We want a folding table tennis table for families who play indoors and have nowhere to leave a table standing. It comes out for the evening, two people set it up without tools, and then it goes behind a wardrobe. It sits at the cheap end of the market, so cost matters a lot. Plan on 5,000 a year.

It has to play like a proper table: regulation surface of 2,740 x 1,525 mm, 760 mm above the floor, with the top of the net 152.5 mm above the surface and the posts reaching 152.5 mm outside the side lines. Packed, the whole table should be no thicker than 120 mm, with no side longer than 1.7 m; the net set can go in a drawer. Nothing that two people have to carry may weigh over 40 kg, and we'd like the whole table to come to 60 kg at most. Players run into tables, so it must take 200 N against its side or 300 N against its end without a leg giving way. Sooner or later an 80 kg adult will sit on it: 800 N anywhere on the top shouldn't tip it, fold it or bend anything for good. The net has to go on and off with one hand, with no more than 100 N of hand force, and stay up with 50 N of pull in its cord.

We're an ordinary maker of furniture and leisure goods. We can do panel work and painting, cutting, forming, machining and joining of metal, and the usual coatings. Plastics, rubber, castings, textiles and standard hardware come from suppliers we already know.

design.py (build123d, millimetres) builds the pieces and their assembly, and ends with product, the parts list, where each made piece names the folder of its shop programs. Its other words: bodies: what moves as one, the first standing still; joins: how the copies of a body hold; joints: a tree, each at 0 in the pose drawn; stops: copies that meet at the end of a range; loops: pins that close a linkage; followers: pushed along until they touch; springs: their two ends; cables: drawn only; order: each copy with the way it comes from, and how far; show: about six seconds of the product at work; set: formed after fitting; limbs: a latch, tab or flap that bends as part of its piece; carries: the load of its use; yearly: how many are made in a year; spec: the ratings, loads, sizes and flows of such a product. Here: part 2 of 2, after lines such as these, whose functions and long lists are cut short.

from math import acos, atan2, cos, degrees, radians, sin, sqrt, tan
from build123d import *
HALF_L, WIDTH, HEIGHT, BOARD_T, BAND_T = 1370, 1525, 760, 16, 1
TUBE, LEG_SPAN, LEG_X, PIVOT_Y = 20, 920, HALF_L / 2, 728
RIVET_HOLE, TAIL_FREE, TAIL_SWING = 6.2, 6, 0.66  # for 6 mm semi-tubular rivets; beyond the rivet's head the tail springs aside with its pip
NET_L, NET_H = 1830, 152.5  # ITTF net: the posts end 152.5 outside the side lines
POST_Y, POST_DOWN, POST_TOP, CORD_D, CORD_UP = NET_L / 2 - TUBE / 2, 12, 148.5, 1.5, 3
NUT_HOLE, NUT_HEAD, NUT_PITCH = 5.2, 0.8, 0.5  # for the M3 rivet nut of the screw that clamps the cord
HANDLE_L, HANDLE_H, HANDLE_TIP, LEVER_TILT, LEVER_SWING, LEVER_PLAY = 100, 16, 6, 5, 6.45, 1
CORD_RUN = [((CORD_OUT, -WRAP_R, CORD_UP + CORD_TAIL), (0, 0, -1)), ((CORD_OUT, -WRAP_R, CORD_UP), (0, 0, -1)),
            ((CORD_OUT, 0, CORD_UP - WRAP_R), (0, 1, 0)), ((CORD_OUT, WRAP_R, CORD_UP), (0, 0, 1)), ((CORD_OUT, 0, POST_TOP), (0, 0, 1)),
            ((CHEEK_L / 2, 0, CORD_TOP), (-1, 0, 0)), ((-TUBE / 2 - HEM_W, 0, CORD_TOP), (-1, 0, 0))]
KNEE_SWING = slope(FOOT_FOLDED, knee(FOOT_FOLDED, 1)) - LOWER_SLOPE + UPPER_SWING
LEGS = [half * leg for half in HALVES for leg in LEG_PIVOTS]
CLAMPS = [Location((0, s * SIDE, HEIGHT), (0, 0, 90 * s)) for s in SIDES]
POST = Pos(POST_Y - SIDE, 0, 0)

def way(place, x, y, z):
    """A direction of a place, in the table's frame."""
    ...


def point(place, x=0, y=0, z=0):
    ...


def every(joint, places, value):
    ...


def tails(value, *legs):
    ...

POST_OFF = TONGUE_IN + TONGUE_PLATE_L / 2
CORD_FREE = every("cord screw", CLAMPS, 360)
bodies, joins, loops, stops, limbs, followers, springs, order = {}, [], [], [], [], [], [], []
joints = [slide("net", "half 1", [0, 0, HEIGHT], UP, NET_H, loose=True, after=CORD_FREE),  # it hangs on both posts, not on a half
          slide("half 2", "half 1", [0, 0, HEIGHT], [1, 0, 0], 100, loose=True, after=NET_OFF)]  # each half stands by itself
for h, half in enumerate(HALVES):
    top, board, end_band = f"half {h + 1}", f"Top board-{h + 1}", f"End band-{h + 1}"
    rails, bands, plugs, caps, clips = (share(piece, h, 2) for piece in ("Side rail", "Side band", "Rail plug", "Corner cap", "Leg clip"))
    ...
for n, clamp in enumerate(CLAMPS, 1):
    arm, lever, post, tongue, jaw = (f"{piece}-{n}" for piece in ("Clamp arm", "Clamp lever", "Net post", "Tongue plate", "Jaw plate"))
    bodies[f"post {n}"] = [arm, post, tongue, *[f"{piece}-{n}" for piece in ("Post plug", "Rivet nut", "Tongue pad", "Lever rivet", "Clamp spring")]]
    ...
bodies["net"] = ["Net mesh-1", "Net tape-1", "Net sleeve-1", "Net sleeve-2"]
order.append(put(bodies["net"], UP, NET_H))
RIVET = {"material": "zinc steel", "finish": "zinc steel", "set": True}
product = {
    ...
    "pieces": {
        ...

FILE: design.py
        "Pivot bolt": {"bought": "ISO4017 M6x55"},
        "Anchor bolt": {"bought": "ISO7380 M6x16"},
        **{name: {"bought": "ISO7040 M6"} for name in ("Pivot nut", "Anchor nut")},
        **{name: {"bought": "NYLON M8"} for name in ("Pivot washer", "Brace washer")},
        "Pivot spacer": {"bought": "round spacer M8 x 20, bore 8.4, outside 13, nylon", "material": "pa6", "finish": "black plastic", "grams": 1.8},

        "Brace spacer": {"bought": "round spacer M6 x 10, bore 6.4, outside 12, nylon", "material": "pa6", "finish": "black plastic", "grams": 0.9},
        # The knee's rivet is set tight; the others are set to a stop, which leaves end play and spares tube and channels
        "Knee rivet": {"bought": "semi-tubular rivet 6 x 9.5, oval head, steel, grips 6", **RIVET, "grams": 2.4},
        "Leg rivet": {"bought": "semi-tubular rivet 6 x 37, oval head, steel, grips 33.4", **RIVET, "grams": 8.5},
        "Lever rivet": {"bought": "semi-tubular rivet 5 x 28, oval head, steel, grips 25", **RIVET, "grams": 4.5},
        "Rivet nut": {"bought": "blind rivet nut M3, flat head, sheet 0.5-2, steel", "material": "zinc steel", "finish": "zinc steel", "grams": 0.9,
                      "threads": [{"male": False, "d": 3, "pitch": NUT_PITCH, "from": [0, 0, -4.5], "to": [0, 0, -8.2]}]},
        "Cord screw": {"bought": "knurled thumb screw M3 x 10, low, head 12 x 2.5", "material": "stainless steel 303", "finish": "blackened steel",
                       "grams": 2.6, "threads": [{"male": True, "d": 3, "pitch": NUT_PITCH, "from": [0, 0, 0], "to": [0, 0, -10]}]},
    },
    "bodies": bodies, "joins": joins, "joints": joints, "loops": loops, "stops": stops, "limbs": limbs, "followers": followers,
    "springs": springs, "order": order,
    "carries": [{"on": ["Top board-1"], "newtons": 800}],
    "cables": [{"d": CORD_D, "finish": "white nylon", "through": [  # the two ends of one cord that runs through the net's tape
        ["net", point(c * POST, *place), way(c, *heading)] for place, heading in CORD_RUN]} for c in CLAMPS],
    "spec": {"size": [2 * HALF_L, None, HEIGHT + NET_H], "grams": 72100,
             "loads": [{"on": "Top board-1", "newtons": 200, "way": [0, 1, 0], "at": [-LEG_X, -WIDTH / 2, HEIGHT]},  # a player runs into it
                       {"on": "Top board-1", "newtons": 300, "way": [1, 0, 0], "at": [-HALF_L, 0, HEIGHT]}]},
    "show": [{"move": CORD_FREE, "seconds": 0.3}, {"move": {"net": NET_H, **every("clamp", CLAMPS, LEVER_SWING)}, "seconds": 0.6},
             {"move": {**every("post", CLAMPS, POST_OFF), **tails(TAIL_SWING)}, "seconds": 0.4},
             {"move": every("knee", LEGS, KNEE_SWING), "seconds": 1.7}, {"move": every("knee", LEGS, 0), "seconds": 1.7},
             {"move": {**every("post", CLAMPS, 0), **tails(0)}, "seconds": 0.4}, {"move": {"net": 0, **every("clamp", CLAMPS, 0)}, "seconds": 0.6},
             {"move": every("cord screw", CLAMPS, 0), "seconds": 0.3}],
}
